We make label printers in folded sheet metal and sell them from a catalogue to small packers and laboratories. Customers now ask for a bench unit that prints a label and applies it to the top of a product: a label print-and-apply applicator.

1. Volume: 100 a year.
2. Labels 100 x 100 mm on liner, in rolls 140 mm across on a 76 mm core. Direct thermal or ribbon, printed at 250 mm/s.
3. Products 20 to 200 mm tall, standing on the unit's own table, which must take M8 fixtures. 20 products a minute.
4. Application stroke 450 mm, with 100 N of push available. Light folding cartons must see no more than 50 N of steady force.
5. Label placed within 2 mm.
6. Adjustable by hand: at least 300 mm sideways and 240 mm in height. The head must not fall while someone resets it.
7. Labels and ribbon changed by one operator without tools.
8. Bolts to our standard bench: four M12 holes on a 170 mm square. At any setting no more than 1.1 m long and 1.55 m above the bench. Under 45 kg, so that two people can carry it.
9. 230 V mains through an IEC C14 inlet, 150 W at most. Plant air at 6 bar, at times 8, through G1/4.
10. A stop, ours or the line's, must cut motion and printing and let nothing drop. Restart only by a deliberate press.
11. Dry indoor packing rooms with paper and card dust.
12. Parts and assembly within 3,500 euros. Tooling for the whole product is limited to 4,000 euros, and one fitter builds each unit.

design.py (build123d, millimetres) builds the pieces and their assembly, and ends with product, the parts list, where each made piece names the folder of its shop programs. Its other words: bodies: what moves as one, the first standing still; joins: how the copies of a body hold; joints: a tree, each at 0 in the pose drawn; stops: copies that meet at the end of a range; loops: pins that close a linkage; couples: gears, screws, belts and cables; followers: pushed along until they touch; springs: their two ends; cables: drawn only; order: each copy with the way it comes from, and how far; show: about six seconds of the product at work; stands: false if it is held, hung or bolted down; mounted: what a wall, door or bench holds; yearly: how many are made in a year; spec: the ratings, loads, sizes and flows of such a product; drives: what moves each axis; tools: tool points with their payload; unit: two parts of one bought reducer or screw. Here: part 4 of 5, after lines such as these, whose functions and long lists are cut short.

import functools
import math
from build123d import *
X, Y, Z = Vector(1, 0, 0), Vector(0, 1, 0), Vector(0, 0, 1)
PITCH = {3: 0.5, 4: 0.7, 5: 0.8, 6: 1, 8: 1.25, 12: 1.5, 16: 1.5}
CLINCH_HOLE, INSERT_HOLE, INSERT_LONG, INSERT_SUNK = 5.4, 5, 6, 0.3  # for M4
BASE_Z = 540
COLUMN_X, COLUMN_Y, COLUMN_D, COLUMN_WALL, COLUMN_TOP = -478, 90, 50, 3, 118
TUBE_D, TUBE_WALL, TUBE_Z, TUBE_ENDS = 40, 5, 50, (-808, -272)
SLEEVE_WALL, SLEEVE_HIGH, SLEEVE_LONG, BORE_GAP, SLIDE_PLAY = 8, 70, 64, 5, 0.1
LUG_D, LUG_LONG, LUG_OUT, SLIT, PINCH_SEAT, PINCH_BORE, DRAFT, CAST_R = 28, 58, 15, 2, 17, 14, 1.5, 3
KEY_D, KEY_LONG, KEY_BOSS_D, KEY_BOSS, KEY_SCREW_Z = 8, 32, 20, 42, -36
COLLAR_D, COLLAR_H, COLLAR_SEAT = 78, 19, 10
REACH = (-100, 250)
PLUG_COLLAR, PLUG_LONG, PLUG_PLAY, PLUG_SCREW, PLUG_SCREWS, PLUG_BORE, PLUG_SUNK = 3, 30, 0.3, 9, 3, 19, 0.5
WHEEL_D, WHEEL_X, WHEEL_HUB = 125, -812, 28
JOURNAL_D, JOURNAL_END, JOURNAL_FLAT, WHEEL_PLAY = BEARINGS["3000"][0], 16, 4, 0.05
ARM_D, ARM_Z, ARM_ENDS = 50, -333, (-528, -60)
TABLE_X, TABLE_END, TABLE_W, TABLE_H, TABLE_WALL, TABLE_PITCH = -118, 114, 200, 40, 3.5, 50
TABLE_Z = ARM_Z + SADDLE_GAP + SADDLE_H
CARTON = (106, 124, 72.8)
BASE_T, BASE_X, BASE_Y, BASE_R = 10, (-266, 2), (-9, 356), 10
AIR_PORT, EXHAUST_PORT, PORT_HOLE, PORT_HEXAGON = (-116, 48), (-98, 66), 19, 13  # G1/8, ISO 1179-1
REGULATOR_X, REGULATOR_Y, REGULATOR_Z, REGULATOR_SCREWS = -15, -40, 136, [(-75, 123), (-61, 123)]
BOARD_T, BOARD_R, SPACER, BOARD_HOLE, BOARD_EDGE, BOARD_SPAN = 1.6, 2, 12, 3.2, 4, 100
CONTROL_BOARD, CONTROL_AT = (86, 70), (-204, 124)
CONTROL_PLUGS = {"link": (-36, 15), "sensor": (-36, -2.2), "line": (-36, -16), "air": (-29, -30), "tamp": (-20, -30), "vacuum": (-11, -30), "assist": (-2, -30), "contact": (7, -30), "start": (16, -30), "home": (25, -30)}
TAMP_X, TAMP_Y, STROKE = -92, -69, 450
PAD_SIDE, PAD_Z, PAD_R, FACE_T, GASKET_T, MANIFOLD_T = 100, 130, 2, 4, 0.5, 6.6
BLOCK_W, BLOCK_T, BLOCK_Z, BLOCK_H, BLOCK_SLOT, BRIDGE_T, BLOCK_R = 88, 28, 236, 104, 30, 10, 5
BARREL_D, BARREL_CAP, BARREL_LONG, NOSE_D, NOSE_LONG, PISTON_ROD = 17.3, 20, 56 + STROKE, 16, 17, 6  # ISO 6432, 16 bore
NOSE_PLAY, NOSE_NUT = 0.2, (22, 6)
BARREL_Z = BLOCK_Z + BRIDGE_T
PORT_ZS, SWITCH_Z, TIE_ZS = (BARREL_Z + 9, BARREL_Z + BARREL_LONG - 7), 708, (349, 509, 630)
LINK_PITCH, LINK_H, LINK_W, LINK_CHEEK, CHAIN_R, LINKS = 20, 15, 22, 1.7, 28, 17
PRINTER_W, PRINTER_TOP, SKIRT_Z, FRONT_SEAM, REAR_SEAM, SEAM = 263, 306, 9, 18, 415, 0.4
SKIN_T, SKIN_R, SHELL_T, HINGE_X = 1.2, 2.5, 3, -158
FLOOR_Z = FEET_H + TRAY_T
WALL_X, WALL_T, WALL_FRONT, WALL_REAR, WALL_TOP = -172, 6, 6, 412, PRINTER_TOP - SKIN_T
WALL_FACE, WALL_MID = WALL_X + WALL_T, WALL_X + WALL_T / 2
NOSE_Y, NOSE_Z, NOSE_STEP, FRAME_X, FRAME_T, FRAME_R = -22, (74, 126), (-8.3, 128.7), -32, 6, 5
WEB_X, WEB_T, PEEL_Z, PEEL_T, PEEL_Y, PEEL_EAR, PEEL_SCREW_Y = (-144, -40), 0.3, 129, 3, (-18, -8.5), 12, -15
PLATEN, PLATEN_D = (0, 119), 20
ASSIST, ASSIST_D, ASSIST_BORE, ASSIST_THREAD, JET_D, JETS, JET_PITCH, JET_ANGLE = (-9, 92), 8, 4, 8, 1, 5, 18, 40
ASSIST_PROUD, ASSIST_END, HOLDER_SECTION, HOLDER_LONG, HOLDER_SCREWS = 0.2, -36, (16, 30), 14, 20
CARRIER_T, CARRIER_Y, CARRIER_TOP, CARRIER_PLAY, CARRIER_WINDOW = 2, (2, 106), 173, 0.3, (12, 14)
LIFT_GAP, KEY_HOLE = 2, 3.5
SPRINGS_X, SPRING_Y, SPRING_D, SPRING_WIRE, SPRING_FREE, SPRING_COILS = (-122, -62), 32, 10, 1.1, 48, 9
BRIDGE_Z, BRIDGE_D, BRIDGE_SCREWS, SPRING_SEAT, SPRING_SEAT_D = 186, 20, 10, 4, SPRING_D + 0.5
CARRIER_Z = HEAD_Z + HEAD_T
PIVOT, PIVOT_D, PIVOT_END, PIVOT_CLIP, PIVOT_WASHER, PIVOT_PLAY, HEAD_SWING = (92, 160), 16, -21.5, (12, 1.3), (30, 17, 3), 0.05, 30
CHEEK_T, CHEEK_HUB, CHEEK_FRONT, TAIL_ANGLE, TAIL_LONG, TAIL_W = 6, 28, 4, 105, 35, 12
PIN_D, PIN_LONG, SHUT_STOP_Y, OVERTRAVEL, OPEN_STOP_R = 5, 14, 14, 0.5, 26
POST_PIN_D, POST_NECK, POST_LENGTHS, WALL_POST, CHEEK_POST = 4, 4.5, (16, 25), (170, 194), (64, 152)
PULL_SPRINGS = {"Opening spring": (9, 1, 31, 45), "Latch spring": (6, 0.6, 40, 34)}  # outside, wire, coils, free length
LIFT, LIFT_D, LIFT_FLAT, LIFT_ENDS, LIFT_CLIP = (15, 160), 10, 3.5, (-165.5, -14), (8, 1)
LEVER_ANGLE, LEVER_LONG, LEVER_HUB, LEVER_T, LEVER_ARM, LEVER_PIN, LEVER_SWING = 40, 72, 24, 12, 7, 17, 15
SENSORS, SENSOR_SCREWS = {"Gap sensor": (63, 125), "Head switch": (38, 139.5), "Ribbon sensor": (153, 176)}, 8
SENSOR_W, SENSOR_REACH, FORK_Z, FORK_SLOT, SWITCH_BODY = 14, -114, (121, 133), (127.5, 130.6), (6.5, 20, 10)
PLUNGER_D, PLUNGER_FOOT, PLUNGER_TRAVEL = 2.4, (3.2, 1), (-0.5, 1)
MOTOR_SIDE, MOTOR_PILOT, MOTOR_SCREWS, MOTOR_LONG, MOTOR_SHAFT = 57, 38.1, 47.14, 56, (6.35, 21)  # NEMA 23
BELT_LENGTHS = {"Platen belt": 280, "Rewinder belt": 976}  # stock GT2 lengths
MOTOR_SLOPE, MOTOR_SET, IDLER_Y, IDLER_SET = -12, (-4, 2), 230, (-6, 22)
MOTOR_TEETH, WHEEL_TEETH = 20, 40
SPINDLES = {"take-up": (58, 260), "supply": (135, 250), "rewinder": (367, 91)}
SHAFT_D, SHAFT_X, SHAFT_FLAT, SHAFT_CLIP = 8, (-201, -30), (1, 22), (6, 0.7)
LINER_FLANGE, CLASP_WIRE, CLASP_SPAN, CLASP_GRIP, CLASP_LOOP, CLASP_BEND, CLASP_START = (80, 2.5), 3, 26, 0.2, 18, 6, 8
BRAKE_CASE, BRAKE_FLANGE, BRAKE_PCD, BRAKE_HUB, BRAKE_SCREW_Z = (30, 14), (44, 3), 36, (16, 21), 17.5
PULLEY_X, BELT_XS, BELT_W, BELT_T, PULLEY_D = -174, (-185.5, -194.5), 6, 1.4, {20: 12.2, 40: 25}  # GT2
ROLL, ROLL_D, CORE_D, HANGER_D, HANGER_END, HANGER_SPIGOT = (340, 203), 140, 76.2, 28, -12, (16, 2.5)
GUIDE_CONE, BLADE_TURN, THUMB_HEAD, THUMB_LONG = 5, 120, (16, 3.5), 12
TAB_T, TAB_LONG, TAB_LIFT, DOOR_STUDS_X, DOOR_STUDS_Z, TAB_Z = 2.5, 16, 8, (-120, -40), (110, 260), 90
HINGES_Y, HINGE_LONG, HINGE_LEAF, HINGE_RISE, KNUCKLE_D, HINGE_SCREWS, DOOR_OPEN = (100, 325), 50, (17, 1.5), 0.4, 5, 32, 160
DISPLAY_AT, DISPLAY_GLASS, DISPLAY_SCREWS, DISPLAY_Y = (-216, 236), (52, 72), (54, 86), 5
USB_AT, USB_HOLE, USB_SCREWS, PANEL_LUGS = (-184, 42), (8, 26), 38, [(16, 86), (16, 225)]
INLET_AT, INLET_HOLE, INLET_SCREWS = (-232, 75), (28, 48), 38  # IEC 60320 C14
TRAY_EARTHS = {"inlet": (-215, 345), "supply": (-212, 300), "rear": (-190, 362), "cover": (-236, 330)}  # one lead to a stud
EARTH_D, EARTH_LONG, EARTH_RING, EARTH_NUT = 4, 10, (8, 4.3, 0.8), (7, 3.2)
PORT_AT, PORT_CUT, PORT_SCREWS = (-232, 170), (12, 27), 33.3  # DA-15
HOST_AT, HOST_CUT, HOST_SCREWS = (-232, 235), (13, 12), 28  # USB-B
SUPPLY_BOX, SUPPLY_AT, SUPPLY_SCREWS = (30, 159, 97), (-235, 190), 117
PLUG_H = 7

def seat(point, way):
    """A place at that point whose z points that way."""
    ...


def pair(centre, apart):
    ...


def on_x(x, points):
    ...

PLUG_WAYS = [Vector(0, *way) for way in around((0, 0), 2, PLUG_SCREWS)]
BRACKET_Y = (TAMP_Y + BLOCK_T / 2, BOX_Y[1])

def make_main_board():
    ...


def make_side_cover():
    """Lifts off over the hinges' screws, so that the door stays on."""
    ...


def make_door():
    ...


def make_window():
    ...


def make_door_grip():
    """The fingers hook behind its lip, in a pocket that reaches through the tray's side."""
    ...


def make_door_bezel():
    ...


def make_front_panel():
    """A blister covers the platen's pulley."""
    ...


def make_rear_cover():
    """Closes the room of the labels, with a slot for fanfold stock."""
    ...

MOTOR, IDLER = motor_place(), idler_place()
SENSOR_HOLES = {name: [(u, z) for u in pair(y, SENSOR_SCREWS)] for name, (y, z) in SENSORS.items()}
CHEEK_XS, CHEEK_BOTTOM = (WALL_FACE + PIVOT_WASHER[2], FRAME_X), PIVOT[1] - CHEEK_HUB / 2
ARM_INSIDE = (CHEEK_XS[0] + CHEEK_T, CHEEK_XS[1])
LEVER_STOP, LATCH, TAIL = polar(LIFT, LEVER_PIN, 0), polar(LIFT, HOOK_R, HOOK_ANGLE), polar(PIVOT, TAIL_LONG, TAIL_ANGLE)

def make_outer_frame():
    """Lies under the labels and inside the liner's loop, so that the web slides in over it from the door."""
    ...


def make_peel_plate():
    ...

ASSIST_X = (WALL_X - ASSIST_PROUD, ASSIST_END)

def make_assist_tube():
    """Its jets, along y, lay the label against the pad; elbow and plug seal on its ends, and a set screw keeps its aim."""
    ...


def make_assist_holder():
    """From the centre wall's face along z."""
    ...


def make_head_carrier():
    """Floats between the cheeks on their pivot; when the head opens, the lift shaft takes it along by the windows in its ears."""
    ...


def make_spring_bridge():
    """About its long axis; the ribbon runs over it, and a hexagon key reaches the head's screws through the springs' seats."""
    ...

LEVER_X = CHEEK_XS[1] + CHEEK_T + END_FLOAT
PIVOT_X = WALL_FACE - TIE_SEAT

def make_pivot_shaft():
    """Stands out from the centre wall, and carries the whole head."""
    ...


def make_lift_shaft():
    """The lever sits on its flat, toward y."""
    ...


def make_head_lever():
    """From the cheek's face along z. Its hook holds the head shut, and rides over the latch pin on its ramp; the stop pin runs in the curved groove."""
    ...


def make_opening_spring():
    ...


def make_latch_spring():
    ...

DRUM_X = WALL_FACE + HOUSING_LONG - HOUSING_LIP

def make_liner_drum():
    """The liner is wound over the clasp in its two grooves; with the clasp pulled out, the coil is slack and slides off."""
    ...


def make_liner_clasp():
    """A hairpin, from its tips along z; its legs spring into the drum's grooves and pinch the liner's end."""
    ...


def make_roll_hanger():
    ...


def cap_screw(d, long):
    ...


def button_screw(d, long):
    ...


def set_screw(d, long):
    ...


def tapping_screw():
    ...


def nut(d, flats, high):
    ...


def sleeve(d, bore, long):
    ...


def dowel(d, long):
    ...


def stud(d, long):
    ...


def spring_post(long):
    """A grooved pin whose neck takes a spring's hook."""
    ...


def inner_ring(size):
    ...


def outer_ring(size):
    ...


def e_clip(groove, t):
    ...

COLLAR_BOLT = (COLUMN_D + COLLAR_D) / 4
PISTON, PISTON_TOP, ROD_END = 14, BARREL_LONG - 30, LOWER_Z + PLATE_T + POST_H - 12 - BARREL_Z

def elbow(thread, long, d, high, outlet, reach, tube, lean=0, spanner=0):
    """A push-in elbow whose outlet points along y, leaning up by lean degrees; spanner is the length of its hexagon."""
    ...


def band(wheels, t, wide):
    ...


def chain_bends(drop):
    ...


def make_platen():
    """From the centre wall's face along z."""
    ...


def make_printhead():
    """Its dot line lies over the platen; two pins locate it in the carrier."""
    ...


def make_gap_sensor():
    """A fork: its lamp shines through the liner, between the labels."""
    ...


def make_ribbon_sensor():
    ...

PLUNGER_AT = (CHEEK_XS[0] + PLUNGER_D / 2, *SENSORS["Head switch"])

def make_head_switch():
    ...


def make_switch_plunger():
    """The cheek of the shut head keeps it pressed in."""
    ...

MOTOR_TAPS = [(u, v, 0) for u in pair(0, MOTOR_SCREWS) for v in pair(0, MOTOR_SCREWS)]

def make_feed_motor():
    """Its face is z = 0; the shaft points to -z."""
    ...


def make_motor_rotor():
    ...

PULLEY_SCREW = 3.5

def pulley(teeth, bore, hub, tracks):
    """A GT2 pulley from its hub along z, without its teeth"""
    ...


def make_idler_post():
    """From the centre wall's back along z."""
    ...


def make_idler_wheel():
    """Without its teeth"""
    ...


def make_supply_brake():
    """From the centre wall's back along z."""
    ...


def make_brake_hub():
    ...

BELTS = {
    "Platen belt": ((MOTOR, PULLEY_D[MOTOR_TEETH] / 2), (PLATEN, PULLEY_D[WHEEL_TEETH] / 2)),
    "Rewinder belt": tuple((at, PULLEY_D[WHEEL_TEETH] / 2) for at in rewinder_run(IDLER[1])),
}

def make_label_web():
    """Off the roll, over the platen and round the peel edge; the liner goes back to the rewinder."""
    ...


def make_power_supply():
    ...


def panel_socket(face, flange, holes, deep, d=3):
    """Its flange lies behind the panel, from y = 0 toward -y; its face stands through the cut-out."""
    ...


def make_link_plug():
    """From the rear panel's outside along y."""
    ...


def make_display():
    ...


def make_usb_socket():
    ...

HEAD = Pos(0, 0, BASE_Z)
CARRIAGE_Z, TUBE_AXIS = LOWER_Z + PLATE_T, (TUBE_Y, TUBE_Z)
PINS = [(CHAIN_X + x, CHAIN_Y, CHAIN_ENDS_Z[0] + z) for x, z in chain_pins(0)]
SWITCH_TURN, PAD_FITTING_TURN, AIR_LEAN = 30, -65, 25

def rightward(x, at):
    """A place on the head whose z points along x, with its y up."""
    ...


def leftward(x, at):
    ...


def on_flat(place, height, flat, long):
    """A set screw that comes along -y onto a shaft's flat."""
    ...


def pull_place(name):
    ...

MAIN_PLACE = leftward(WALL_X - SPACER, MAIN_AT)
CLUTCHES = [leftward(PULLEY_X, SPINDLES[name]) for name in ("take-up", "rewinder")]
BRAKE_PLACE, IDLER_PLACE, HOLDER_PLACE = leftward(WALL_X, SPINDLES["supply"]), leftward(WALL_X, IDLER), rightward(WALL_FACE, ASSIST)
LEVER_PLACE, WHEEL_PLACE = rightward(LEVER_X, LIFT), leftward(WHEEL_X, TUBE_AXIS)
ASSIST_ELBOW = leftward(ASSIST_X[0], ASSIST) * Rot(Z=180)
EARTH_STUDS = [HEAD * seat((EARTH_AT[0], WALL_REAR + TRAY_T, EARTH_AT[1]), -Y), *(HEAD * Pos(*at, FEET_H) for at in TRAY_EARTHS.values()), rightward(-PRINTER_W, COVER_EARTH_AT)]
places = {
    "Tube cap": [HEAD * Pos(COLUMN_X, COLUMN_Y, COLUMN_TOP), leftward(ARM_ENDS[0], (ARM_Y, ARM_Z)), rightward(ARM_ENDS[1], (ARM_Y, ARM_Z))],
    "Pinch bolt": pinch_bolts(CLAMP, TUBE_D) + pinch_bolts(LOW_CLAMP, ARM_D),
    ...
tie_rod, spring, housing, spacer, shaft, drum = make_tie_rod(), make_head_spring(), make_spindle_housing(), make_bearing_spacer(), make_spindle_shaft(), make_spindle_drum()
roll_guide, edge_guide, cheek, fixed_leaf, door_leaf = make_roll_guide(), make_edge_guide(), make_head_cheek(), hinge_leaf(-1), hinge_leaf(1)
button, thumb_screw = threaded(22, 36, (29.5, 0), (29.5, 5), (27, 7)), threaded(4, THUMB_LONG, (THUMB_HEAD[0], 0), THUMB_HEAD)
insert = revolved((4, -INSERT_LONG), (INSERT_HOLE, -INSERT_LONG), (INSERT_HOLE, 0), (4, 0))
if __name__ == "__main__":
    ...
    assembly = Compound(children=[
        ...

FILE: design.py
        HEAD * Pos(INLET_AT[0], WALL_REAR, INLET_AT[1]) * panel_socket(INLET_HOLE, (INLET_SCREWS + 8, 54), [(u, 0) for u in pair(0, INLET_SCREWS)], 28),  # Mains inlet-1
        HEAD * Pos(PORT_AT[0], WALL_REAR, PORT_AT[1]) * panel_socket(PORT_CUT, (14, PORT_SCREWS + 7), [(0, v) for v in pair(0, PORT_SCREWS)], 12),  # Applicator port-1
        HEAD * Pos(HOST_AT[0], WALL_REAR, HOST_AT[1]) * panel_socket(HOST_CUT, (HOST_SCREWS + 8, 14), [(u, 0) for u in pair(0, HOST_SCREWS)], 22),  # Host socket-1
        HEAD * Pos(PORT_AT[0], WALL_REAR, PORT_AT[1]) * make_link_plug(),  # Link plug-1
        *[at * button_screw(3, 6) for at in places["Socket screw"]],  # Socket screw
        *[at * stud(EARTH_D, EARTH_LONG) for at in places["Earth stud"]],  # Earth stud
        *[at * sleeve(*EARTH_RING) for at in places["Earth washer"]],  # Earth washer
        *[at * nut(EARTH_D, *EARTH_NUT) for at in places["Earth nut"]],  # Earth nut
        *[at * sleeve(*EARTH_RING) for at in places["Earth terminal"]],  # Earth terminal
        HEAD * Pos(*SUPPLY_AT, FLOOR_Z) * make_power_supply(),  # Power supply-1
        *[at * button_screw(3, 6) for at in places["Supply screw"]],  # Supply screw
        MAIN_PLACE * make_main_board(),  # Main board-1
        HEAD * make_front_panel(),  # Front panel-1
        *[at * insert for at in places["Panel insert"]],  # Panel insert
        *[at * button_screw(4, 12) for at in places["Panel screw"]],  # Panel screw
        HEAD * Pos(DISPLAY_AT[0], DISPLAY_Y, DISPLAY_AT[1]) * make_display(),  # Display-1
        HEAD * Pos(USB_AT[0], DISPLAY_Y, USB_AT[1]) * make_usb_socket(),  # USB socket-1
        *[at * tapping_screw() for at in places["Display screw"]],  # Display screw
        HEAD * make_side_cover(),  # Side cover-1
        HEAD * make_door(),  # Door-1
        HEAD * make_window(),  # Window-1
        HEAD * make_door_bezel(),  # Door bezel-1
        HEAD * make_rear_cover(),  # Rear cover-1
        HEAD * make_door_grip(),  # Door grip-1
        *[at * stud(3, 8) for at in places["Door stud"]],  # Door stud
        *[at * nut(3, 5.5, 2.4) for at in places["Door nut"]],  # Door nut
        *[at * fixed_leaf for at in places["Fixed leaf"]],  # Fixed leaf
        *[at * door_leaf for at in places["Door leaf"]],  # Door leaf
        *[at * button_screw(3, 8) for at in places["Hinge screw"]],  # Hinge screw
        *[at * button_screw(3, 8) for at in places["Top screw"]],  # Top screw
        HEAD * make_outer_frame(),  # Outer frame-1
        rightward(FRAME_X, LATCH) * dowel(PIN_D, PIN_LONG),  # Latch pin-1
        *[at * tie_rod for at in places["Tie rod"]],  # Tie rod
        *[at * button_screw(5, 12) for at in places["Tie screw"]],  # Tie screw
        *[at * edge_guide for at in places["Edge guide"]],  # Edge guide
        rightward(WALL_FACE, PLATEN) * make_platen(),  # Platen-1
        *[at * inner_ring("688") for at in places["Platen inner ring"]],  # Platen inner ring
        *[at * outer_ring("688") for at in places["Platen outer ring"]],  # Platen outer ring
        HEAD * make_peel_plate(),  # Peel plate-1
        *[at * button_screw(3, 8) for at in places["Peel screw"]],  # Peel screw
        rightward(ASSIST_X[0], ASSIST) * Rot(Z=JET_ANGLE) * make_assist_tube(),  # Assist tube-1
        ASSIST_ELBOW * elbow(5, 4, 9.5, 22, 6, 13, 4),  # Assist elbow-1
        rightward(ASSIST_X[1], ASSIST) * button_screw(5, 6),  # Assist plug-1
        HOLDER_PLACE * make_assist_holder(),  # Assist holder-1
        *[at * cap_screw(3, 20) for at in places["Holder screw"]],  # Holder screw
        HOLDER_PLACE * seat((-ASSIST_D / 2 - 4, 0, HOLDER_LONG / 2), -X) * set_screw(3, 4),  # Assist screw-1
        rightward(PIVOT_X, PIVOT) * make_pivot_shaft(),  # Pivot shaft-1
        leftward(WALL_X, PIVOT) * cap_screw(8, 16),  # Pivot screw-1
        rightward(WALL_FACE, PIVOT) * sleeve(*PIVOT_WASHER),  # Pivot washer-1
        rightward(LEVER_X, PIVOT) * e_clip(*PIVOT_CLIP),  # Pivot clip-1
        *[at * cheek for at in places["Head cheek"]],  # Head cheek
        *[at * dowel(PIN_D, PIN_LONG) for at in places["Stop pin"]],  # Stop pin
        rightward(CHEEK_XS[0], TAIL) * spring_post(POST_LENGTHS[0]),  # Tail post-1
        *[at * spring_post(POST_LENGTHS[1]) for at in places["Spring post"]],  # Spring post
        pull_place("Opening spring") * make_opening_spring(),  # Opening spring-1
        pull_place("Latch spring") * make_latch_spring(),  # Latch spring-1
        HEAD * make_head_carrier(),  # Head carrier-1
        HEAD * make_printhead(),  # Printhead-1
        *[at * cap_screw(3, 8) for at in places["Head screw"]],  # Head screw
        *[at * spring for at in places["Head spring"]],  # Head spring
        HEAD * Pos(0, SPRING_Y, BRIDGE_Z) * make_spring_bridge(),  # Spring bridge-1
        *[at * button_screw(4, 16) for at in places["Bridge screw"]],  # Bridge screw
        rightward(LIFT_ENDS[0], LIFT) * make_lift_shaft(),  # Lift shaft-1
        leftward(CHEEK_XS[0], LIFT) * e_clip(*LIFT_CLIP),  # Lift clip-1
        LEVER_PLACE * make_head_lever(),  # Head lever-1
        on_flat(LEVER_PLACE, LEVER_T / 2, LEVER_HUB / 2, -INSERT_SUNK) * insert,  # Lever insert-1
        on_flat(LEVER_PLACE, LEVER_T / 2, LIFT_FLAT, 8) * set_screw(4, 8),  # Lever screw-1
        rightward(CHEEK_XS[1], LEVER_STOP) * dowel(PIN_D, 2 * CHEEK_T),  # Lever pin-1
        HEAD * make_gap_sensor(),  # Gap sensor-1
        HEAD * make_head_switch(),  # Head switch-1
        HEAD * Pos(*PLUNGER_AT) * make_switch_plunger(),  # Switch plunger-1
        HEAD * make_ribbon_sensor(),  # Ribbon sensor-1
        *[at * button_screw(3, 12) for at in places["Sensor screw"]],  # Sensor screw
        rightward(WALL_FACE, MOTOR) * make_feed_motor(),  # Feed motor-1
        rightward(WALL_FACE, MOTOR) * make_motor_rotor(),  # Motor rotor-1
        *[at * sleeve(9, 4.3, 0.8) for at in places["Motor washer"]],  # Motor washer
        *[at * cap_screw(4, 12) for at in places["Motor screw"]],  # Motor screw
        leftward(PULLEY_X, MOTOR) * pulley(MOTOR_TEETH, MOTOR_SHAFT[0], 16, BELT_XS[:1]),  # Motor pulley-1
        leftward(PULLEY_X, PLATEN) * pulley(WHEEL_TEETH, SHAFT_D, 18, BELT_XS),  # Platen pulley-1
        CLUTCHES[0] * pulley(WHEEL_TEETH, SHAFT_D, 22, BELT_XS[1:]),  # Ribbon clutch-1
        CLUTCHES[1] * pulley(WHEEL_TEETH, SHAFT_D, 22, BELT_XS[1:]),  # Liner clutch-1
        *[at * set_screw(3, 5) for at in places["Pulley screw"]],  # Pulley screw
        rightward(BELT_XS[0], (0, 0)) * band(BELTS["Platen belt"], BELT_T, BELT_W),  # Platen belt-1
        rightward(BELT_XS[1], (0, 0)) * band(BELTS["Rewinder belt"], BELT_T, BELT_W),  # Rewinder belt-1
        IDLER_PLACE * make_idler_post(),  # Idler post-1
        IDLER_PLACE * make_idler_wheel(),  # Idler wheel-1
        rightward(WALL_FACE, IDLER) * sleeve(12, 6.4, 1.6),  # Idler washer-1
        rightward(WALL_FACE + 1.6, IDLER) * cap_screw(6, 16),  # Idler screw-1
        *[at * housing for at in places["Spindle housing"]],  # Spindle housing
        *[at * cap_screw(4, 10) for at in places["Housing screw"]],  # Housing screw
        *[at * inner_ring("608") for at in places["Spindle inner ring"]],  # Spindle inner ring
        *[at * outer_ring("608") for at in places["Spindle outer ring"]],  # Spindle outer ring
        *[at * spacer for at in places["Bearing spacer"]],  # Bearing spacer
        *[at * shaft for at in places["Spindle shaft"]],  # Spindle shaft
        *[at * e_clip(*SHAFT_CLIP) for at in places["Spindle clip"]],  # Spindle clip
        *[at * drum for at in places["Spindle drum"]],  # Spindle drum
        rightward(DRUM_X, SPINDLES["rewinder"]) * make_liner_drum(),  # Liner drum-1
        rightward(DRUM_X + CLASP_START, SPINDLES["rewinder"]) * make_liner_clasp(),  # Liner clasp-1
        BRAKE_PLACE * make_supply_brake(),  # Supply brake-1
        BRAKE_PLACE * make_brake_hub(),  # Brake hub-1
        *[at * button_screw(3, 8) for at in places["Brake screw"]],  # Brake screw
        *[at * insert for at in places["Drum insert"]],  # Drum insert
        *[at * set_screw(4, 8) for at in places["Drum screw"]],  # Drum screw
        rightward(WALL_FACE, ROLL) * make_roll_hanger(),  # Roll hanger-1
        leftward(WALL_X, ROLL) * cap_screw(6, 16),  # Hanger screw-1
        *[at * roll_guide for at in places["Roll guide"]],  # Roll guide
        *[at * insert for at in places["Guide insert"]],  # Guide insert
        *[at * thumb_screw for at in places["Guide screw"]],  # Guide screw
        rightward(WEB_X[0], ROLL) * sleeve(ROLL_D, CORE_D, WEB_X[1] - WEB_X[0]),  # Label roll-1
        HEAD * make_label_web(),  # Label web-1
    ])


# ---- The product
def copies(name, *numbers):
    """These copies of a piece, or all of them."""
    return [f"{name}-{k}" for k in numbers or range(1, len(places.get(name, [HEAD])) + 1)]


def every(*names):
    return [copy for name in names for copy in copies(name)]


def put(what, way=None, travel=30, **how):
    return {"put": copies(what) if isinstance(what, str) else what, **({"from": list(way), "travel": travel} if way is not None else {}), **how}


def group(name, way, travel, *steps):
    return [{"group": name, "steps": list(steps)}, put(["@" + name], way, travel)]


def world(x, y, z):
    return [x, y, z + BASE_Z]


def made(material, finish, *names, **more):
    return {name: {"folder": name.lower().replace(" ", "_"), "material": material, "finish": finish, **more} for name in names}


def standard(size, *names, **more):
    return {name: {"bought": size, **more} for name in names}


def unit(what, finish, material, grams, *threads, **more):
    return {"bought": what, "finish": finish, "material": material, "grams": grams, **({"threads": list(threads)} if threads else {}), **more}


def thread(male, d, start, way, long, pitch=None):
    return {"male": male, "d": d, "pitch": pitch or PITCH[d], "from": list(start), "to": list(Vector(start) + way * long)}


ORIGIN, G_EIGHTH = (0, 0, 0), (9.7, 0.907)
ALU, ANODISED, STEEL, BRIGHT, CASE, CASE_PLASTIC, GREEN = "aluminium 6061-T6", "#d9cfae anodised aluminium", "stainless steel 304", "stainless steel", "#3f3936 paint", "#3a3735 plastic", "#6fa377 plastic"
CYLINDER, CHAIN, LEAD_SCREW = f"air cylinder ISO 6432 16 x {STROKE}, magnetic, air-cushioned, long rod, 10 bar", f"energy chain {LINK_H} x {LINK_W}, pitch {LINK_PITCH}, R{CHAIN_R}", "lead screw Tr16x4 with round bronze nut"
STEPPER, HINGE, BUTTON, EJECTOR = "stepper motor NEMA 23, 0.9 N m, 1.5 A, 24 V", "friction hinge 50 x 34, 1.5 N m, stop at 160 degrees", "push button 22 mm, green, 24 V 1 A", "in-line vacuum ejector, high flow, 1 mm nozzle, 42 l/min, 6 mm push-in"
SCREW_BEARING = "double-row angular contact ball bearing 3000-2RS, 10 x 26 x 12"
LABELS = "roll of thermal labels 100 x 100 on liner, 76 core"
STOP_BUTTON, IDLER_UNIT = "emergency stop button 22 mm, red mushroom 40, turn to release, one break contact 24 V 3 A", "toothed idler GT2, 40 teeth, on ball bearings, with M6 post"
BRAKE, HEAD_SWITCH = "spring-loaded slip brake 0.03 N m with wind-back spring, 8 bore", "micro switch 24 V 1 A, sprung plunger with 1.5 mm of travel"
# Socket set screws, the door's nuts and all screws of the carriage go in with threadlocker, the assist plug with sealant.
pieces = {
    **made(STEEL, BRIGHT, "Foot plate", "Column", "Table arm", "Cross tube", "Peel plate", "Assist tube"),
    **made("aluminium A356", "aluminium", "Cross clamp", "Table clamp"),
    **made(ALU, ANODISED, "Tube cap", "Saddle", "End plug", "Stand adapter", "Base plate", "Outer wall", "Inner wall", "Tamp bracket", "Chain strip", "Guide block", "Lower plate", "Upper plate", "Coupling post", "Chain mast", "Pad manifold"),
    **made(ALU, "aluminium", "Centre wall", "Outer frame", "Head cheek", "Assist holder", "Spring bridge", "Spindle housing", "Bearing spacer", "Roll hanger", "Printer foot", "Tie rod"),
    **made("aluminium 6063-T6", ANODISED, "Table"),
    **made("aluminium 5052-H32", "#7c3219 paint", "Box cover"),
    **made("aluminium 5052-H32", "aluminium", "Box lid"),
    **made("hardened shaft steel", BRIGHT, "Guide rod", "Spindle shaft"),
    **made("stainless steel 303", BRIGHT, "Lift shaft", "Pivot shaft"),
    **made("phosphor bronze", "bronze", "Slide key"),
    **made("acetal (POM)", "#e6dfc6 plastic", "Pad face"),
    **made("rubber NBR", "black rubber", "Pad gasket"),
    **made("silicone", "#ddd3b8 rubber", "Cushion"),
    **made("steel DC01", CASE, "Tray", "Rear panel", "Side cover", "Door"),
    **made("steel DC01", "zinc steel", "Head carrier"),
    **made("acrylic", "clear", "Window"),
    **made("PA12", CASE_PLASTIC, "Door bezel", "Front panel", "Rear cover"),
    **made("PA12", "#8d8580 plastic", "Door grip"),
    **made("PA12", GREEN, "Head lever", "Spindle drum", "Liner drum", "Roll guide", "Edge guide"),
    **made("spring steel", "steel", "Head spring", *PULL_SPRINGS),
    **made(STEEL, BRIGHT, "Liner clasp", flexible=True),
    **made("FR4", "green plastic", "Control board", "Main board"),
    **standard("ISO4762 M8x80", "Saddle bolt"), **standard("ISO4762 M8x40", "Pinch bolt", finish=BRIGHT), **standard("ISO4762 M8x30", "Adapter bolt"), **standard("ISO4762 M8x12", "Table screw", finish=BRIGHT),
    **standard("ISO4762 M8x25", "Collar screw", finish=BRIGHT), **standard("ISO4762 M8x16", "Pivot screw"), **standard("ISO4762 M6x16", "Hanger screw", "Idler screw"), **standard("ISO4762 M4x25", "Valve screw"),
    **standard("ISO4762 M4x12", "Motor screw", "Regulator screw"), **standard("ISO4762 M4x10", "Pad screw", "Housing screw", finish=BRIGHT), **standard("ISO4762 M3x20", "Holder screw"), **standard("ISO4762 M3x8", "Head screw", "Strip screw", finish=BRIGHT),
    **standard("ISO7380 M5x16", "Foot screw"), **standard("ISO7380 M5x12", "Tie screw"), **standard("ISO7380 M5x10", "Clip screw"), **standard("ISO7380 M5x6", "Assist plug"),
    **standard("ISO7380 M4x20", "Back screw"), **standard("ISO7380 M4x16", "Bridge screw"), **standard("ISO7380 M4x12", "Panel screw"), **standard("ISO7380 M4x10", "Cover screw", finish=BRIGHT), **standard("ISO7380 M4x6", "Case screw"),
    **standard("ISO7380 M3x12", "Sensor screw"), **standard("ISO7380 M3x8", "Hinge screw", "Top screw", "Brake screw", finish="blackened steel"),
    **standard("ISO7380 M3x8", "Lid screw", "Wall screw", "Peel screw", "Ejector screw", finish=BRIGHT), **standard("ISO7380 M3x6", "Board screw", "Socket screw", "Supply screw"),
    **standard("ISO10642 M8x25", "Adapter screw"), **standard("ISO10642 M5x20", "Block screw", "Bracket screw"), **standard("ISO10642 M5x16", "Rod screw"),
    **standard("ISO10642 M4x30", "Floor screw", finish=BRIGHT), **standard("ISO10642 M4x20", "Mast screw", "Base screw"), **standard("ISO10642 M3x10", "Face screw"), **standard("ISO10642 M4x10", "Plug screw"), **standard("ISO10642 M3x16", "Strip foot screw"), **standard("ISO10642 M3x8", "Chain screw"),
    **standard("ISO4026 M6x12", "Adapter key"), **standard("ISO4026 M5x10", "Wheel screw"), **standard("ISO4026 M5x6", "Key screw"), **standard("ISO4026 M4x8", "Drum screw", "Lever screw"), **standard("ISO4026 M3x5", "Pulley screw"), **standard("ISO4026 M3x4", "Assist screw"),
    **standard("ISO2338 4x12", "Base dowel", "Block dowel", "Pad dowel"), **standard("ISO2338 5x12", "Lever pin"), **standard("ISO2338 5x14", "Latch pin", "Stop pin"),
    **standard("ISO7089 M16", "Pivot washer"), **standard("ISO7089 M6", "Idler washer"), **standard("ISO7089 M4", "Motor washer"),
    **standard("ISO4035 M6", "Lock nut"), **standard("ISO4032 M3", "Door nut"), **standard("ISO4032 M4", "Earth nut"), **standard("CLINCH M4", "Clinch nut"), **standard("INSERT M4x6", "Panel insert", "Lever insert", "Drum insert", "Guide insert"),
    **standard("STUD M3x8", "Door stud", finish=CASE), **standard("STUD M4x10", "Earth stud", finish=CASE), **standard("TAPPING 2.2x6.5", "Display screw"), **standard("GLAND M12", "Cable gland"),
    **standard("DIN6799 6", "Spindle clip"), **standard("DIN6799 8", "Lift clip"), **standard("DIN6799 12", "Pivot clip"),
    **standard("BEARING 688", "Platen inner ring", "Platen outer ring"), **standard("BEARING 608", "Spindle inner ring", "Spindle outer ring"),
    "Screw inner ring": unit(SCREW_BEARING, "steel", "steel", 9),
    "Screw outer ring": unit(SCREW_BEARING, "steel", "steel", 19),
    "Key pin": unit(f"hardened pull dowel ISO 8735 {KEY_D} x {KEY_LONG}", "steel", "hardened steel", 11),
    "Slide bush": unit("split polymer guide ring 40 x 44 x 20, dry running", "#55585a plastic", "acetal", 8),
    "Safety collar": unit("split clamp collar 50 x 78 x 19", "aluminium", "aluminium", 140, thread(False, 8, (-SLIT / 2, COLLAR_BOLT, 0), -X, 16)),
    "Guide screw": unit("knurled thumb screw DIN 653 M4x12", "zinc steel", "steel", 6, thread(True, 4, ORIGIN, -Z, THUMB_LONG)),
    **{name: unit(f"grooved pin with neck DIN 1469 {POST_PIN_D} x {long}", "steel", "steel", round(long / 10, 1)) for name, long in zip(("Tail post", "Spring post"), POST_LENGTHS)},
    "Nose nut": unit("cylinder nut M16x1.5, 22 across flats", "zinc steel", "steel", 10, thread(False, NOSE_D, ORIGIN, Z, NOSE_NUT[1])),
    "T-nut": unit("T-slot nut M8", "zinc steel", "steel", 9, thread(False, 8, ORIGIN, -Z, 6)),
    "Board spacer": unit("hex spacer M3 x 12, male and female", "brass", "brass", 2, thread(True, 3, ORIGIN, -Z, 5), thread(False, 3, (0, 0, SPACER), -Z, 8)),
    "Carton": unit("folding carton with goods", "#b98f5a paint", "card", 150, prop=True),  # the work
    "Label roll": unit(LABELS, "#e3c063 paint", "paper", 940, prop=True),
    "Label web": unit(LABELS, "#e3c063 paint", "paper", 30, prop=True, flexible=True),  # label and liner are 0.15 thick
    "Link plug": unit("plug DA-15 with hood, 24 V 3 A", "black plastic", "ABS", 14),
    "Lead screw": unit(LEAD_SCREW, "steel", "steel", 670),
    "Lead nut": unit(LEAD_SCREW, "bronze", "bronze", 160),
    "Handwheel": unit(f"disc handwheel {WHEEL_D} with handle, {JOURNAL_D} bore", "black plastic", "PA6-GF30", 150, thread(False, 5, (0, 15.5, 7), -Y, 15.5 - JOURNAL_D / 2)),
    "Start button": unit(BUTTON, "black plastic", "PA6", 22, thread(True, 22, ORIGIN, -Z, 14, 1)),
    "Button cap": unit(BUTTON, "#1fa04a plastic", "PC", 3),
    "Stop button": unit(STOP_BUTTON, "#e8c21a plastic", "PA6", 25, thread(True, 22, ORIGIN, -Z, 14, 1)),
    "Stop cap": unit(STOP_BUTTON, "#c0281e plastic", "PC", 12),
    "Button nut": unit("ring nut M22x1", "black plastic", "PA6", 2, thread(False, 22, ORIGIN, Z, 6, 1)),
    "Valve bank": unit("bank of a soft-start dump valve, one 5/2 and two 3/2 solenoid valves, spring return, 24 V 2.4 W each; the ejector's 3/2 normally open and fed from ahead of the dump valve; the 5/2 with two meter-out throttles, a regulator on its down port, and on its up port a meter-in throttle, a pressure switch and a check valve piloted from the supply gallery", "#c9cbcc plastic", "aluminium", 380, *(thread(False, G_EIGHTH[0], p, X, 9, G_EIGHTH[1]) for p in on_x(0, [AIR_PORT, EXHAUST_PORT]))),
    "Air elbow": unit("long push-in elbow G1/8, 8 mm", "#6d7478 plastic", "brass", 22, thread(True, G_EIGHTH[0], ORIGIN, -Z, 6, G_EIGHTH[1])),
    "Silencer": unit("silencer G1/8", "bronze", "bronze", 9, thread(True, G_EIGHTH[0], ORIGIN, -Z, 6, G_EIGHTH[1])),
    "Filter regulator": unit("filter regulator G1/4, 0.5 to 8 bar, with wall bracket and 8 mm push-in outlet", "#b9bcbd plastic", "aluminium", 140, thread(False, 13.2, (REGULATOR_X, REGULATOR_Y + 23, REGULATOR_Z), -Y, 10, 1.337)),
    "Signal socket": unit("panel socket M12, 5 poles, 24 V 4 A", "nickel", "brass", 14, thread(True, 12, ORIGIN, -Z, 10), thread(False, 12, (0, 0, 13), -Z, 8, 1)),
    "Bridging plug": unit("jumper plug M12, poles 1 and 2 bridged", "black plastic", "PA6", 5, thread(True, 12, ORIGIN, -Z, 7, 1)),
    "Grommet": unit("push-in cable bush 18", "black plastic", "PA6", 1),
    "Wall grommet": unit("push-in cable bush 14", "black plastic", "PA6", 0.6),
    "Lid grommet": unit("push-in cable bush 9", "black plastic", "PA6", 0.1),
    "Guide bush": unit("flanged polymer bush 10 x 12 x 17", "#55585a plastic", "acetal", 1),
    "Cylinder": unit(CYLINDER, BRIGHT, "stainless steel", 190, thread(True, NOSE_D, ORIGIN, -Z, NOSE_LONG), *(thread(False, 5, (0, BARREL_CAP / 2, z - BARREL_Z), -Y, 5.5) for z in PORT_ZS)),
    "Piston rod": unit(CYLINDER, BRIGHT, "stainless steel", 130, thread(True, PISTON_ROD, (0, 0, ROD_END), Z, 16)),
    "Cylinder fitting": unit("straight push-in fitting M5, 4 mm", "nickel", "brass", 4, thread(True, 5, ORIGIN, -Z, 4)),
    "Cylinder elbow": unit("push-in elbow M5, 4 mm", "nickel", "brass", 4, thread(True, 5, ORIGIN, -Z, 4)),
    "Home switch": unit("reed switch 24 V 0.1 A with clip for a 16 cylinder", "black plastic", "PA6", 8),
    "Barrel tie": unit("cable tie 2.5", "black plastic", "PA6", 0.3, flexible=True),
    "Mast tie": unit("cable tie 2.5 x 150", "black plastic", "PA6", 0.4, flexible=True),
    "Tube clip": unit("P-clip 10", "black plastic", "PA6", 1),
    "Pad fitting": unit("angled push-in fitting M5, 6 mm", "#3f6c86 plastic", "brass", 6, thread(True, 5, ORIGIN, -Z, 4)),
    "Assist elbow": unit("elbow flow control M5, 4 mm push-in, meter-in", "black plastic", "brass", 7, thread(True, 5, ORIGIN, -Z, 4)),
    "Ejector": unit(EJECTOR, "#f3eedb plastic", "PBT", 9),
    "Ejector collet": unit(EJECTOR, "#3e8f6e plastic", "acetal", 0.4),
    "Chain anchor": unit("energy chain end bracket with pins", "black plastic", "PA6-GF30", 3),
    "Chain end": unit("energy chain end bracket with eyes", "black plastic", "PA6-GF30", 3),
    "Chain link": unit(CHAIN, "black plastic", "PA6-GF30", 3),
    "Mains inlet": unit("mains inlet IEC C14 with two-pole switch and 3.15 A fuse, 250 V", "black plastic", "PA6 V0", 30, *(thread(False, 3, (u, 0, 0), -Y, 5) for u in pair(0, INLET_SCREWS))),
    "Applicator port": unit("panel socket DA-15, 24 V 3 A", "nickel", "PBT", 9, *(thread(False, 3, (0, 0, v), -Y, 5) for v in pair(0, PORT_SCREWS))),
    "Host socket": unit("panel socket USB-B", "black plastic", "PBT", 10, *(thread(False, 3, (u, 0, 0), -Y, 5) for u in pair(0, HOST_SCREWS))),
    "USB socket": unit("double panel socket USB-A with two-port hub, 5 V", "nickel", "PBT", 10),
    "Earth washer": unit("serrated lock washer DIN 6798 A 4.3", "zinc steel", "steel", 0.2),
    "Earth terminal": unit("ring terminal M4", "brass", "brass", 0.3),
    "Power supply": unit("enclosed power supply, 100 to 240 V in, 24 V 6.5 A 150 W out", "aluminium", "aluminium", 480, *(thread(False, 3, (0, y, 0), Z, 6) for y in pair(0, SUPPLY_SCREWS))),
    "Display": unit("touch display module 3.2 inch, 5 V 0.5 W", "#10151c plastic", "glass", 45),
    "Fixed leaf": unit(HINGE, "blackened steel", "steel", 18),
    "Door leaf": unit(HINGE, "blackened steel", "steel", 16),
    "Platen": unit("silicone platen roller 20 x 114 on an 8 mm shaft", "#2b2b2b plastic", "steel", 125),
    "Printhead": unit("thermal printhead 104 mm, 203 dpi, 24 V 60 W peak, with thermistor", "#1c2230 plastic", "aluminium", 70, *(thread(False, 3, (x, SPRING_Y, CARRIER_Z), -Z, 7) for x in SPRINGS_X)),
    "Gap sensor": unit("through-beam fork sensor for label gaps, 5 V", "black plastic", "ABS", 10, *(thread(False, 3, p, X, 8) for p in on_x(WALL_FACE, SENSOR_HOLES["Gap sensor"]))),
    "Ribbon sensor": unit("reflective ribbon-end sensor 5 V", "black plastic", "ABS", 6, *(thread(False, 3, p, X, 8) for p in on_x(WALL_FACE, SENSOR_HOLES["Ribbon sensor"]))),
    "Head switch": unit(HEAD_SWITCH, "black plastic", "PBT", 2, *(thread(False, 3, p, X, SWITCH_BODY[0]) for p in on_x(WALL_FACE, SENSOR_HOLES["Head switch"]))),
    "Switch plunger": unit(HEAD_SWITCH, "#c0281e plastic", "acetal", 0.1),
    "Feed motor": unit(STEPPER, "blackened steel", "steel", 520, *(thread(False, 4, p, Z, 8) for p in MOTOR_TAPS)),
    "Motor rotor": unit(STEPPER, "steel", "steel", 180),
    "Motor pulley": unit("toothed pulley GT2, 20 teeth, 6.35 bore", "aluminium", "aluminium", 6, thread(False, 3, (0, 8, PULLEY_SCREW), -Y, 5)),
    "Platen pulley": unit("double toothed pulley GT2, 40 teeth, 8 bore", "aluminium", "aluminium", 28, thread(False, 3, (0, 9, PULLEY_SCREW), -Y, 5)),
    **{name: unit(f"one-way slip clutch {torque} N m with tension spring and toothed pulley GT2, 40 teeth, 8 bore", "aluminium", "aluminium", 35, thread(False, 3, (0, 11, PULLEY_SCREW), -Y, 7)) for name, torque in (("Ribbon clutch", 0.06), ("Liner clutch", 0.15))},
    "Supply brake": unit(BRAKE, "black plastic", "PA6-GF30", 18),

    "Brake hub": unit(BRAKE, "steel", "steel", 22, thread(False, 3, (0, BRAKE_HUB[0] / 2, BRAKE_SCREW_Z), -Y, 4)),
    "Idler post": unit(IDLER_UNIT, "zinc steel", "steel", 24, thread(False, 6, ORIGIN, Z, 12)),
    "Idler wheel": unit(IDLER_UNIT, "aluminium", "aluminium", 14),
    **{name: unit(f"toothed belt GT2 {long} x {BELT_W}", "black rubber", "rubber", round(long / 120, 1)) for name, long in BELT_LENGTHS.items()},
}


def hub(piece, insert, travel):
    """A nylon hub gets its insert, and is slid on from the right."""
    return group(piece.lower(), X, travel, put([piece]), put([insert], up_of(insert), 10))


def up_of(copy):
    """The way out of its hole, for an insert or a screw."""
    name, k = copy.rsplit("-", 1)
    return [round(v, 4) for v in Plane(places[name][int(k) - 1]).z_dir] if name in places else Z


def guide(piece, k, travel):
    """A guide gets its insert and its thumb screw, and is slid on from the right."""
    return group(piece.lower(), X, travel, put([piece]), *(put([copy], up_of(copy), 15) for copy in (f"Guide insert-{k}", f"Guide screw-{k}")))


def spindle(k, drum):
    """The steps that build a spindle and screw it to the centre wall."""
    near, far = (copies("Spindle inner ring", n) + copies("Spindle outer ring", n) for n in (2 * k - 1, 2 * k))
    return [
        *group(f"spindle {k}", X, 50,
               put(copies("Spindle housing", k)), put(near, -X), put(copies("Bearing spacer", k), -X), put(far, -X), put(copies("Spindle shaft", k), X, 80),
               put(copies("Spindle clip", k), Y, 15)),
        put(copies("Housing screw", 3 * k - 2, 3 * k - 1, 3 * k), X, 15), *hub(drum, f"Drum insert-{k}", 130), put(copies("Drum screw", k), Z, 15),
    ]


TRAY_STUDS, COVER_STUD = {name: k for k, name in enumerate(TRAY_EARTHS, 2)}, len(EARTH_STUDS)


def earth_point(k, inside):
    return [put(copies("Earth stud", k), -inside, 10), *(put(copies(name, n), inside, 10) for name, n in (("Earth washer", k), ("Earth nut", 2 * k - 1), ("Earth terminal", k), ("Earth nut", 2 * k)))]


def bearing(kind, k):
    return copies(f"{kind} inner ring", k) + copies(f"{kind} outer ring", k)


stand_steps = [
    put("Foot plate"), put("Column", Z), put("Table clamp", Z, 520), put(copies("Pinch bolt", 4), X, 45), put("Table arm", X, 80), put(copies("Pinch bolt", 3), Z, 45), put(copies("Tube cap", 2), -X, 15), put(copies("Tube cap", 3), X, 15),
    put(copies("Saddle", 1, 2), Z),
    *group("table", Z, 30, put("Table"), put(copies("T-nut", 1, 3), Y, 125), put(copies("T-nut", 2, 4), Y, 60), put(copies("T-nut", 6), Y, 40), put(copies("T-nut", 5, 7, 8), Y, 25), put("Table screw", Z, 15)),
    put(copies("Saddle", 3, 4), -Z), put("Saddle bolt", -Z, 85), put("Safety collar", Z, 130), put("Collar screw", X, 40),
    *group("clamp", Z, 110, put("Cross clamp"), put(copies("Slide bush", 1), -X, 25), put(copies("Slide bush", 2), X, 25)), put(copies("Pinch bolt", 2), X, 45), put(copies("Tube cap", 1), Z, 15),
]
tube_steps = [
    *group("reach", X, 380,
           put("Cross tube"), put(every("Lead screw", "Lead nut"), -X, 560), put("Slide key", -Z, 10),
           *group("near plug", -X, 70, put(copies("End plug", 1)), put(bearing("Screw", 1), X, 18)), *group("far plug", X, 36, put(copies("End plug", 2)), put(bearing("Screw", 2), -X, 18)),
           *(put(copies("Plug screw", k, k + PLUG_SCREWS), out, 12) for k, out in enumerate(PLUG_WAYS, 1))),
    put("Key pin", -Z, 40), put("Key screw", X, 10), put(copies("Pinch bolt", 1), Z, 45), put("Handwheel", -X, 35), put("Wheel screw", Z, 14),
]
carriage_steps = [
    put("Lower plate"), put(every("Guide rod", "Coupling post", "Chain mast"), Z, 10), put(copies("Rod screw", 1, 2, 3) + every("Mast screw"), -Z, 25),
    *group("pad", -Z, 15, put("Pad manifold"), put("Pad dowel", Z, 10), put("Pad gasket", -Z, 10), put("Pad face", -Z, 10), put("Face screw", -Z, 15)), put("Pad screw", Z, 20), put("Pad fitting", Z, 10),
    put(every("Ejector", "Ejector collet", "Chain end"), -X, 20), put(every("Ejector screw") + copies("Chain screw", 3, 4), -X, 15), put("Mast tie", in_place="tied"),
]
tamp_steps = [
    put("Guide block"), put(copies("Guide bush", 1, 2), -Z, 20), put(copies("Guide bush", 3, 4), Z, 20), put("Block dowel", Y, 10), put(every("Cylinder", "Piston rod"), Z, 190), put("Nose nut", -Z, 70), put("Lock nut", -Z, 20),
    put(every("Cylinder fitting", "Cylinder elbow"), Y, 10), put("Home switch", X.rotate(Axis.Z, SWITCH_TURN - 90), 25),
    *group("carriage", -Z, 570, *carriage_steps), put("Cushion", Z, 12), put("Upper plate", Z, 10), put(copies("Rod screw", 4, 5), Z, 20),
]
base_steps = [
    put("Base plate"), put("Base dowel", Z, 10), put("Stand adapter", Z, 10), put("Adapter screw", -Z),
    *group("air side", Z, 10, put("Outer wall"), put("Valve bank", X, 10), put("Valve screw", X), put(every("Air elbow", "Silencer", "Signal socket", "Cable gland", "Filter regulator"), -X, 20), put("Regulator screw", -X, 40), put("Bridging plug", -X, 10)),
    put("Inner wall", Z, 10),
    *group("back", Z, 170, put("Tamp bracket"), put(copies("Board spacer", 1, 2, 3, 4), -Y, 8), put("Control board", -Y, 10), put(copies("Board screw", 1, 2, 3, 4), -Y, 10), put(every("Grommet", "Tube clip"), Y, 15), put("Clip screw", Y, 15)),
    put("Chain strip", Z, 20), put(every("Base screw", "Bracket screw", "Strip foot screw"), -Z, 25), put("Back screw", Y, 25),
    *group("lid", Z, 190, put("Box lid"), put("Lid grommet", Z, 10), put(every("Start button", "Button cap"), Z, 40), put(copies("Button nut", 1), -Z, 40)), put("Lid screw", Z, 12),
    put("Box cover", -Y, 10), put(every("Cover screw", "Strip screw"), -Y, 15), put("Chain anchor", X, 15), put(copies("Chain screw", 1, 2), X, 12),
    *group("tamp unit", -Y, 60, *tamp_steps), put("Block screw", Y, 22), put("Barrel tie", in_place="tied"),
    *(put([link], in_place="threaded") for link in copies("Chain link")),  # the chain comes joined, and its end links snap into the brackets
]
arm_steps = [
    put(copies("Head cheek", 1)), put("Tail post", X, 10), put("Spring bridge", X, 10), put(copies("Bridge screw", 1, 2), -X, 20), put("Head spring", -Z, 10),
    *group("head", -Z, 40, put("Head carrier"), put("Printhead", -Z, 10), put("Head screw", Z, 12)),
    *group("outer cheek", X, 10, put(copies("Head cheek", 2)), put(every("Lever pin") + copies("Spring post", 2), X, 10)), put(copies("Bridge screw", 3, 4), X, 20),
    put("Lift shaft", X, 160), put("Lift clip", -Y, 15), *hub("Head lever-1", "Lever insert-1", 20), put("Lever screw", Z, 12), put("Latch spring", X, 15),
]
printer_steps = [
    put("Centre wall"), put("Wall grommet", -X, 10), put(every("Stop pin") + copies("Spring post", 1), X, 10),
    put(every("Feed motor", "Motor rotor"), X, 40), put("Motor washer", -X, 5), put("Motor screw", -X, 15), put(every(*SENSORS, "Switch plunger"), X, 10), put("Sensor screw", -X, 15),
    *spindle(1, "Spindle drum-1"), *spindle(2, "Spindle drum-2"), *spindle(3, "Liner drum-1"), put("Liner clasp", X, 120), put("Roll hanger", X, 10), put("Hanger screw", -X, 20),
    put(every("Supply brake", "Brake hub"), -X, 35), put("Brake screw", -X, 12), put("Assist holder", X, 10), put("Holder screw", X, 25),
    put(bearing("Platen", 1), X, 10), put("Platen", X, 40), put(every("Tie rod", "Pivot shaft"), X, 10), put(copies("Tie screw", 1, 2, 3, 4, 5) + every("Pivot screw"), -X, 20), *guide("Edge guide-1", 3, 130), *guide("Edge guide-2", 4, 15),
    put(every("Motor pulley", "Platen pulley", "Ribbon clutch", "Liner clutch"), -X, 35), put("Pulley screw", Z, 10),
    # Each belt is laid over the flanges while slack: the motor stands at the front of its slots, and the idler comes last
    put(every(*BELTS), in_place="threaded"), put(every("Idler post", "Idler wheel"), Z, IDLER_SET[1]), put("Idler washer", X, 5), put("Idler screw", X, 20),
    *group("panel", -Y, 50, put("Front panel"), put("Panel insert", X, 10), put(every("Display", "USB socket"), Y, 25), put("Display screw", Y, 10)), put("Panel screw", X, 15),
    put("Assist tube", X, 25), put("Assist screw", -Y, 8), put("Assist plug", X, 10), put("Assist elbow", -X, 10),
    *group("frame", X, 15, put("Outer frame"), put(bearing("Platen", 2), -X, 10), put("Latch pin", X, 12)), put(copies("Tie screw", 6, 7, 8), X, 15), put("Peel plate", -Y, 20), put("Peel screw", Z, 10),
    put("Pivot washer", X, 150), *group("arm", X, 160, *arm_steps), put("Pivot clip", -Y, 20), put("Opening spring", X, 15),
    put(copies("Board spacer", *range(5, 11)), -X, 8), put("Main board", -X, 10), put(copies("Board screw", *range(5, 11)), -X, 10),
    *group("tray", -Z, 30, put("Tray"), put(copies("Clinch nut", 1, 2, 3), X, 5), put(copies("Clinch nut", 4, 5), -Y, 5), put(copies("Clinch nut", 6), Z, 5), *(step for k in TRAY_STUDS.values() for step in earth_point(k, Z)), put("Power supply", Z, 30), put("Supply screw", -Z, 10)), put(copies("Wall screw", 1, 2, 3, 4, 5), -Z, 10),
    *group("rear", Y, 35, put("Rear panel"), *earth_point(1, -Y), put(every("Mains inlet", "Applicator port", "Host socket"), -Y, 10), put("Socket screw", Y, 10)),
    put(copies("Wall screw", 6, 7, 8) + copies("Case screw", 4, 5), Y, 10),
]
door_steps = [
    put("Door"), put(copies("Door stud", 1, 2, 3, 4, 11, 12, 13, 14), Z, 10), put(copies("Door stud", *range(5, 11)), X, 10), put(every("Window", "Door grip"), -X, 15), put(every("Door bezel", "Rear cover"), path=[[0, 0, -TAB_LIFT], [-10, 0, 0]]),
    put(copies("Door nut", 1, 2, 3, 4), -Z, 8), put(copies("Door nut", *range(5, 11)), -X, 8),
    *(put(copies("Fixed leaf", k) + copies("Door leaf", k), -Z, 10) for k in (1, 2)), put(copies("Door nut", 11, 12, 13, 14), -Z, 10),
]
base_steps += [
    put("Printer foot", Z, 10), *group("printer", Z, 20, *printer_steps), put(copies("Foot screw", 1, 2), path=[[0, 0, 45], [-40, 0, 0]]), put(copies("Foot screw", 3, 4), Z, 20), put("Floor screw", -Z, 35),
    *guide("Roll guide-1", 1, 160), put("Label roll", X, 140), put("Label web", in_place="threaded"), *guide("Roll guide-2", 2, 80),
    *group("door", X, 170, *door_steps), put("Hinge screw", Z, 12),
    *group("cover", Z, 20, put("Side cover"), *earth_point(COVER_STUD, X), put(every("Stop button", "Stop cap"), -X, 40), put(copies("Button nut", 2), X, 40)),
    put(copies("Case screw", 1, 2, 3), -X, 6), put("Top screw", Z, 12), put("Link plug", Y, 10),
]
order = [*stand_steps, *tube_steps, *group("head unit", X, 70, *base_steps), put("Adapter key", Z, 15), put("Adapter bolt", Z, 35), put("Carton", -Y, 140)]


def named(steps):
    return [copy for step in steps for copy in (named(step["steps"]) if "steps" in step else step["put"]) if copy[0] != "@"]


def turning(k):
    return copies("Spindle inner ring", 2 * k - 1, 2 * k) + [f"{name}-{k}" for name in ("Spindle shaft", "Spindle clip", "Drum insert", "Drum screw")]


moving = {
    "collar": every("Safety collar", "Collar screw"),
    "slider": every("Cross clamp", "Slide bush", "Key pin", "Key screw", "Slide key", "Lead nut") + copies("Pinch bolt", 1, 2),
    "wheel": every("Lead screw", "Screw inner ring", "Handwheel", "Wheel screw"),
    "carriage": named(carriage_steps) + every("Piston rod", "Lock nut", "Cushion", "Upper plate") + copies("Rod screw", 4, 5),
    "platen": every("Platen", "Platen inner ring", "Platen pulley") + copies("Pulley screw", 3),
    "rotor": every("Motor rotor", "Motor pulley") + copies("Pulley screw", 4),
    "take-up": turning(1) + ["Spindle drum-1", "Ribbon clutch-1", "Pulley screw-1"],
    "supply": turning(2) + ["Spindle drum-2", "Brake hub-1", "Pulley screw-5"],
    "rewinder": turning(3) + ["Liner drum-1", "Liner clasp-1", "Liner clutch-1", "Pulley screw-2"],
    "idler": every("Idler wheel"),
    "plunger": every("Switch plunger"),
    "arm": every("Head cheek", "Spring bridge", "Bridge screw", "Head spring", "Tail post", "Lever pin", "Latch spring") + copies("Spring post", 2),
    "printhead": every("Head carrier", "Printhead", "Head screw"),
    "lever": every("Lift shaft", "Lift clip", "Head lever", "Lever insert", "Lever screw"),
    "door": [copy for copy in named(door_steps) if copy not in copies("Fixed leaf")],
    **{f"link {k}": [link] for k, link in enumerate(copies("Chain link"), 1)},
}
taken = {copy for body in moving.values() for copy in body}
bodies = {
    "stand": [copy for copy in named(stand_steps) if copy not in taken] + every("Carton"),
    "head": [copy for copy in named(tube_steps + base_steps) if copy not in taken] + every("Adapter key", "Adapter bolt"),
    **moving,
}


def joined(kind, name, *others):
    return [[copy, other, kind] for copy, other in zip(copies(name) if isinstance(name, str) else name, others * 20)]


joins = [
    ["Column-1", "Foot plate-1", "weld"],  # a TIG fillet
    ["Table clamp-1", "Column-1", "clamp"], ["Table clamp-1", "Table arm-1", "clamp"], ["Stand adapter-1", "Cross tube-1", "clamp"], ["Carton-1", "Table-1", "rests"],
    ["Window-1", "Door-1", "glue"],  # by adhesive tape
    ["Liner clasp-1", "Liner drum-1", "clamp"],
    ["Mast tie-1", "Chain mast-1", "tie"], *joined("tie", "Barrel tie", "Cylinder-1"),
    ["Home switch-1", "Cylinder-1", "snap"], *joined("snap", "Slide bush", "Cross clamp-1"), *joined("snap", "Spindle clip", *copies("Spindle shaft")), *joined("snap", "Lift clip", "Lift shaft-1"), ["Pivot clip-1", "Pivot shaft-1", "snap"],
    *joined("press", "Tube cap", "Column-1", "Table arm-1", "Table arm-1"), *joined("press", "Cushion", *copies("Guide rod")),
    *joined("press", "Screw outer ring", *copies("End plug")), *joined("press", "Platen outer ring", "Centre wall-1", "Outer frame-1"),
    # Dowels (m6) and bushes are sold oversize for a reamed hole; they are drawn at their nominal size
    ["Key pin-1", "Cross clamp-1", "press"], ["Key pin-1", "Lead nut-1", "press"], ["Key pin-1", "Slide key-1", "press"], *joined("press", "Guide bush", "Guide block-1"),
    ["Lever pin-1", "Head cheek-2", "press"], ["Latch pin-1", "Outer frame-1", "press"], *joined("press", "Stop pin", "Centre wall-1"), ["Tail post-1", "Head cheek-1", "press"], *joined("press", "Spring post", "Centre wall-1", "Head cheek-2"),
    *joined("press", "Base dowel", "Base plate-1"), *joined("press", "Block dowel", "Guide block-1"), *joined("press", "Pad dowel", "Pad manifold-1"),
    # These rings are push fits between shoulders, spacers and clips
    *joined("press", "Screw inner ring", "Lead screw-1"), *joined("press", "Platen inner ring", "Platen-1"),
    *joined("press", "Spindle outer ring", *copies("Spindle housing", 1, 1, 2, 2, 3, 3)), *joined("press", "Spindle inner ring", *copies("Spindle shaft", 1, 1, 2, 2, 3, 3)),
    # Self-clinching: the sheet flows into a groove behind a knurl, before it is painted
    *joined("press", "Clinch nut", "Tray-1"), *joined("press", "Door stud", "Door-1"), *joined("press", "Earth stud", "Rear panel-1", *["Tray-1"] * len(TRAY_EARTHS), "Side cover-1"),
    # Knurled inserts, melted in
    *joined("press", "Panel insert", "Front panel-1"), *joined("press", "Lever insert", "Head lever-1"), *joined("press", "Drum insert", *every("Spindle drum", "Liner drum")), *joined("press", "Guide insert", *every("Roll guide", "Edge guide")),
    # Cable bushes hold by their barbs, the plug by its two jack screws
    ["Grommet-1", "Tamp bracket-1", "press"], ["Lid grommet-1", "Box lid-1", "press"], *joined("press", "Wall grommet", "Centre wall-1"), ["Link plug-1", "Applicator port-1", "press"],
]


def hinge(name, moves, at, axis=X, on="head", **more):
    return {"name": name, "type": "hinge", "on": on, "moves": moves, "at": world(*at), "axis": list(axis), **more}


HEIGHT = (TABLE_Z + TABLE_H + 8 + BASE_T, COLUMN_TOP - TUBE_Z - SLEEVE_HIGH / 2)
COLLAR_DROP = ARM_Z - TUBE_Z + SLEEVE_HIGH + COLLAR_H
HEAD_FLOAT = math.floor(10 * math.degrees((CARRIER_WINDOW[1] - LIFT_D - LIFT_GAP) / (PIVOT[0] - LIFT[0]))) / 10
HEAD_PRESS = round(math.degrees(OVERTRAVEL / (PIVOT[0] - SHUT_STOP_Y)), 2)
HEAD_RANGE = [-HEAD_PRESS, HEAD_SWING]
joints = [
    {"name": "collar", "type": "slide", "on": "stand", "moves": "collar", "at": world(COLUMN_X, COLUMN_Y, TUBE_Z - (SLEEVE_HIGH + COLLAR_H) / 2), "axis": [0, 0, 1], "range": [COLLAR_DROP, 0], "holds_by": ["Safety collar-1", "Column-1"]},
    {"name": "height", "type": "slide", "on": "stand", "moves": "slider", "at": world(COLUMN_X, COLUMN_Y, TUBE_Z), "axis": [0, 0, 1], "range": HEIGHT, "after": {"collar": HEIGHT[0]}, "holds_by": ["Cross clamp-1", "Column-1"]},
    {"name": "reach", "type": "slide", "on": "slider", "moves": "head", "at": world(COLUMN_X, *TUBE_AXIS), "axis": [1, 0, 0], "range": REACH, "holds_by": ["Slide bush-2", "Cross tube-1"]},
    hinge("handwheel", "wheel", (TUBE_ENDS[0] + PLUG_LONG, *TUBE_AXIS)),
    {"name": "tamp", "type": "slide", "on": "head", "moves": "carriage", "at": world(TAMP_X, TAMP_Y, BLOCK_Z + BLOCK_H / 2), "axis": [0, 0, -1], "range": [0, STROKE], "after": {"reach": 200}},  # it runs at any reach, but over the table it ends on the work
    hinge("feed", "platen", (WALL_MID, *PLATEN)),
    hinge("motor", "rotor", (WALL_FACE, *MOTOR)),
    *(hinge(name, name, (WALL_FACE, *SPINDLES[name])) for name in ("take-up", "rewinder")),
    hinge("supply", "supply", (WALL_FACE, *SPINDLES["supply"]), holds_by=["Supply brake-1", "Brake hub-1"]),
    hinge("idler", "idler", (BELT_XS[1], *IDLER)),
    hinge("head open", "arm", (sum(ARM_INSIDE) / 2, *PIVOT), -X, range=HEAD_RANGE, after={"door": 110, "head lever": LEVER_SWING, "head lift": HEAD_PRESS}, holds_by=["Head lever-1", "Latch pin-1"]),  # it is pressed past shut, against the head springs, for the hook to drop in
    hinge("head lever", "lever", (sum(ARM_INSIDE) / 2, *LIFT), -X, "arm", range=[0, LEVER_SWING]),
    hinge("head lift", "printhead", (sum(ARM_INSIDE) / 2, *PIVOT), -X, "arm", range=[0, HEAD_FLOAT]),  # with the head open it sinks 1.5 degrees on to the lift shaft
    {"name": "head switch", "type": "slide", "on": "head", "moves": "plunger", "at": world(*PLUNGER_AT), "axis": [0, 0, 1], "range": PLUNGER_TRAVEL},
    hinge("door", "door", (HINGE_X, HINGES_Y[0], PRINTER_TOP + HINGE_RISE), -Y, range=[0, DOOR_OPEN], holds_by=["Fixed leaf-1", "Door leaf-1"]),  # it lies shut, or open past centre; the hinges brake its fall
    *(hinge(f"chain {k + 1}", f"link {k + 1}", PINS[k], Y, f"link {k}" if k else "head", range=[-bend - 0.1 * bool(k), 42 - bend], **{"limp" if k else "slack": True}) for k, bend in enumerate(chain_bends(0))),
]


def step_to(seconds, drop=0, **moves):
    bends = {f"chain {k + 1}": round(now - home, 3) for k, (now, home) in enumerate(zip(chain_bends(drop), chain_bends(0)))}
    return {"move": {"height": 0, "reach": 0, "tamp": drop, **bends, **{name.replace("_", " "): to for name, to in moves.items()}}, "seconds": seconds, "steady": seconds < 1}


LABEL_TURN, CARTON_DROP = round(math.degrees(PAD_SIDE / (PLATEN_D / 2))), round(PAD_Z - TABLE_Z - TABLE_H - CARTON[2])
SET_OVER = {"reach": 60, "height": 25}
show = [
    step_to(0.6, feed=LABEL_TURN),
    *(step_to(0.02, drop) for drop in [*range(5, CARTON_DROP + 1, 5), *range(CARTON_DROP - 5, -1, -5)]),
    step_to(1.3, door=110, feed=2 * LABEL_TURN, **SET_OVER),
    step_to(0.2, head_lever=LEVER_SWING, **SET_OVER),
    *(step_to(0.5, head_open=angle, **SET_OVER) for angle in (HEAD_SWING, 0)),
    step_to(0.2, head_lever=0, **SET_OVER),
    step_to(1.1, door=0),
]


def stop_on(point, way, body="head"):
    return [body, [round(v, 2) for v in world(*point)], [round(v, 3) for v in Vector(way).normalized()]]


def cable(d, finish, *stops):
    return {"d": d, "finish": finish, "through": [stop_on(*stop) for stop in stops]}


def control_plug(name):
    """The way into a plug of the control board."""
    u, v = CONTROL_PLUGS[name]
    return (CONTROL_AT[0] + u, BRACKET_Y[0] - SPACER - BOARD_T - PLUG_H, CONTROL_AT[1] + v), Y
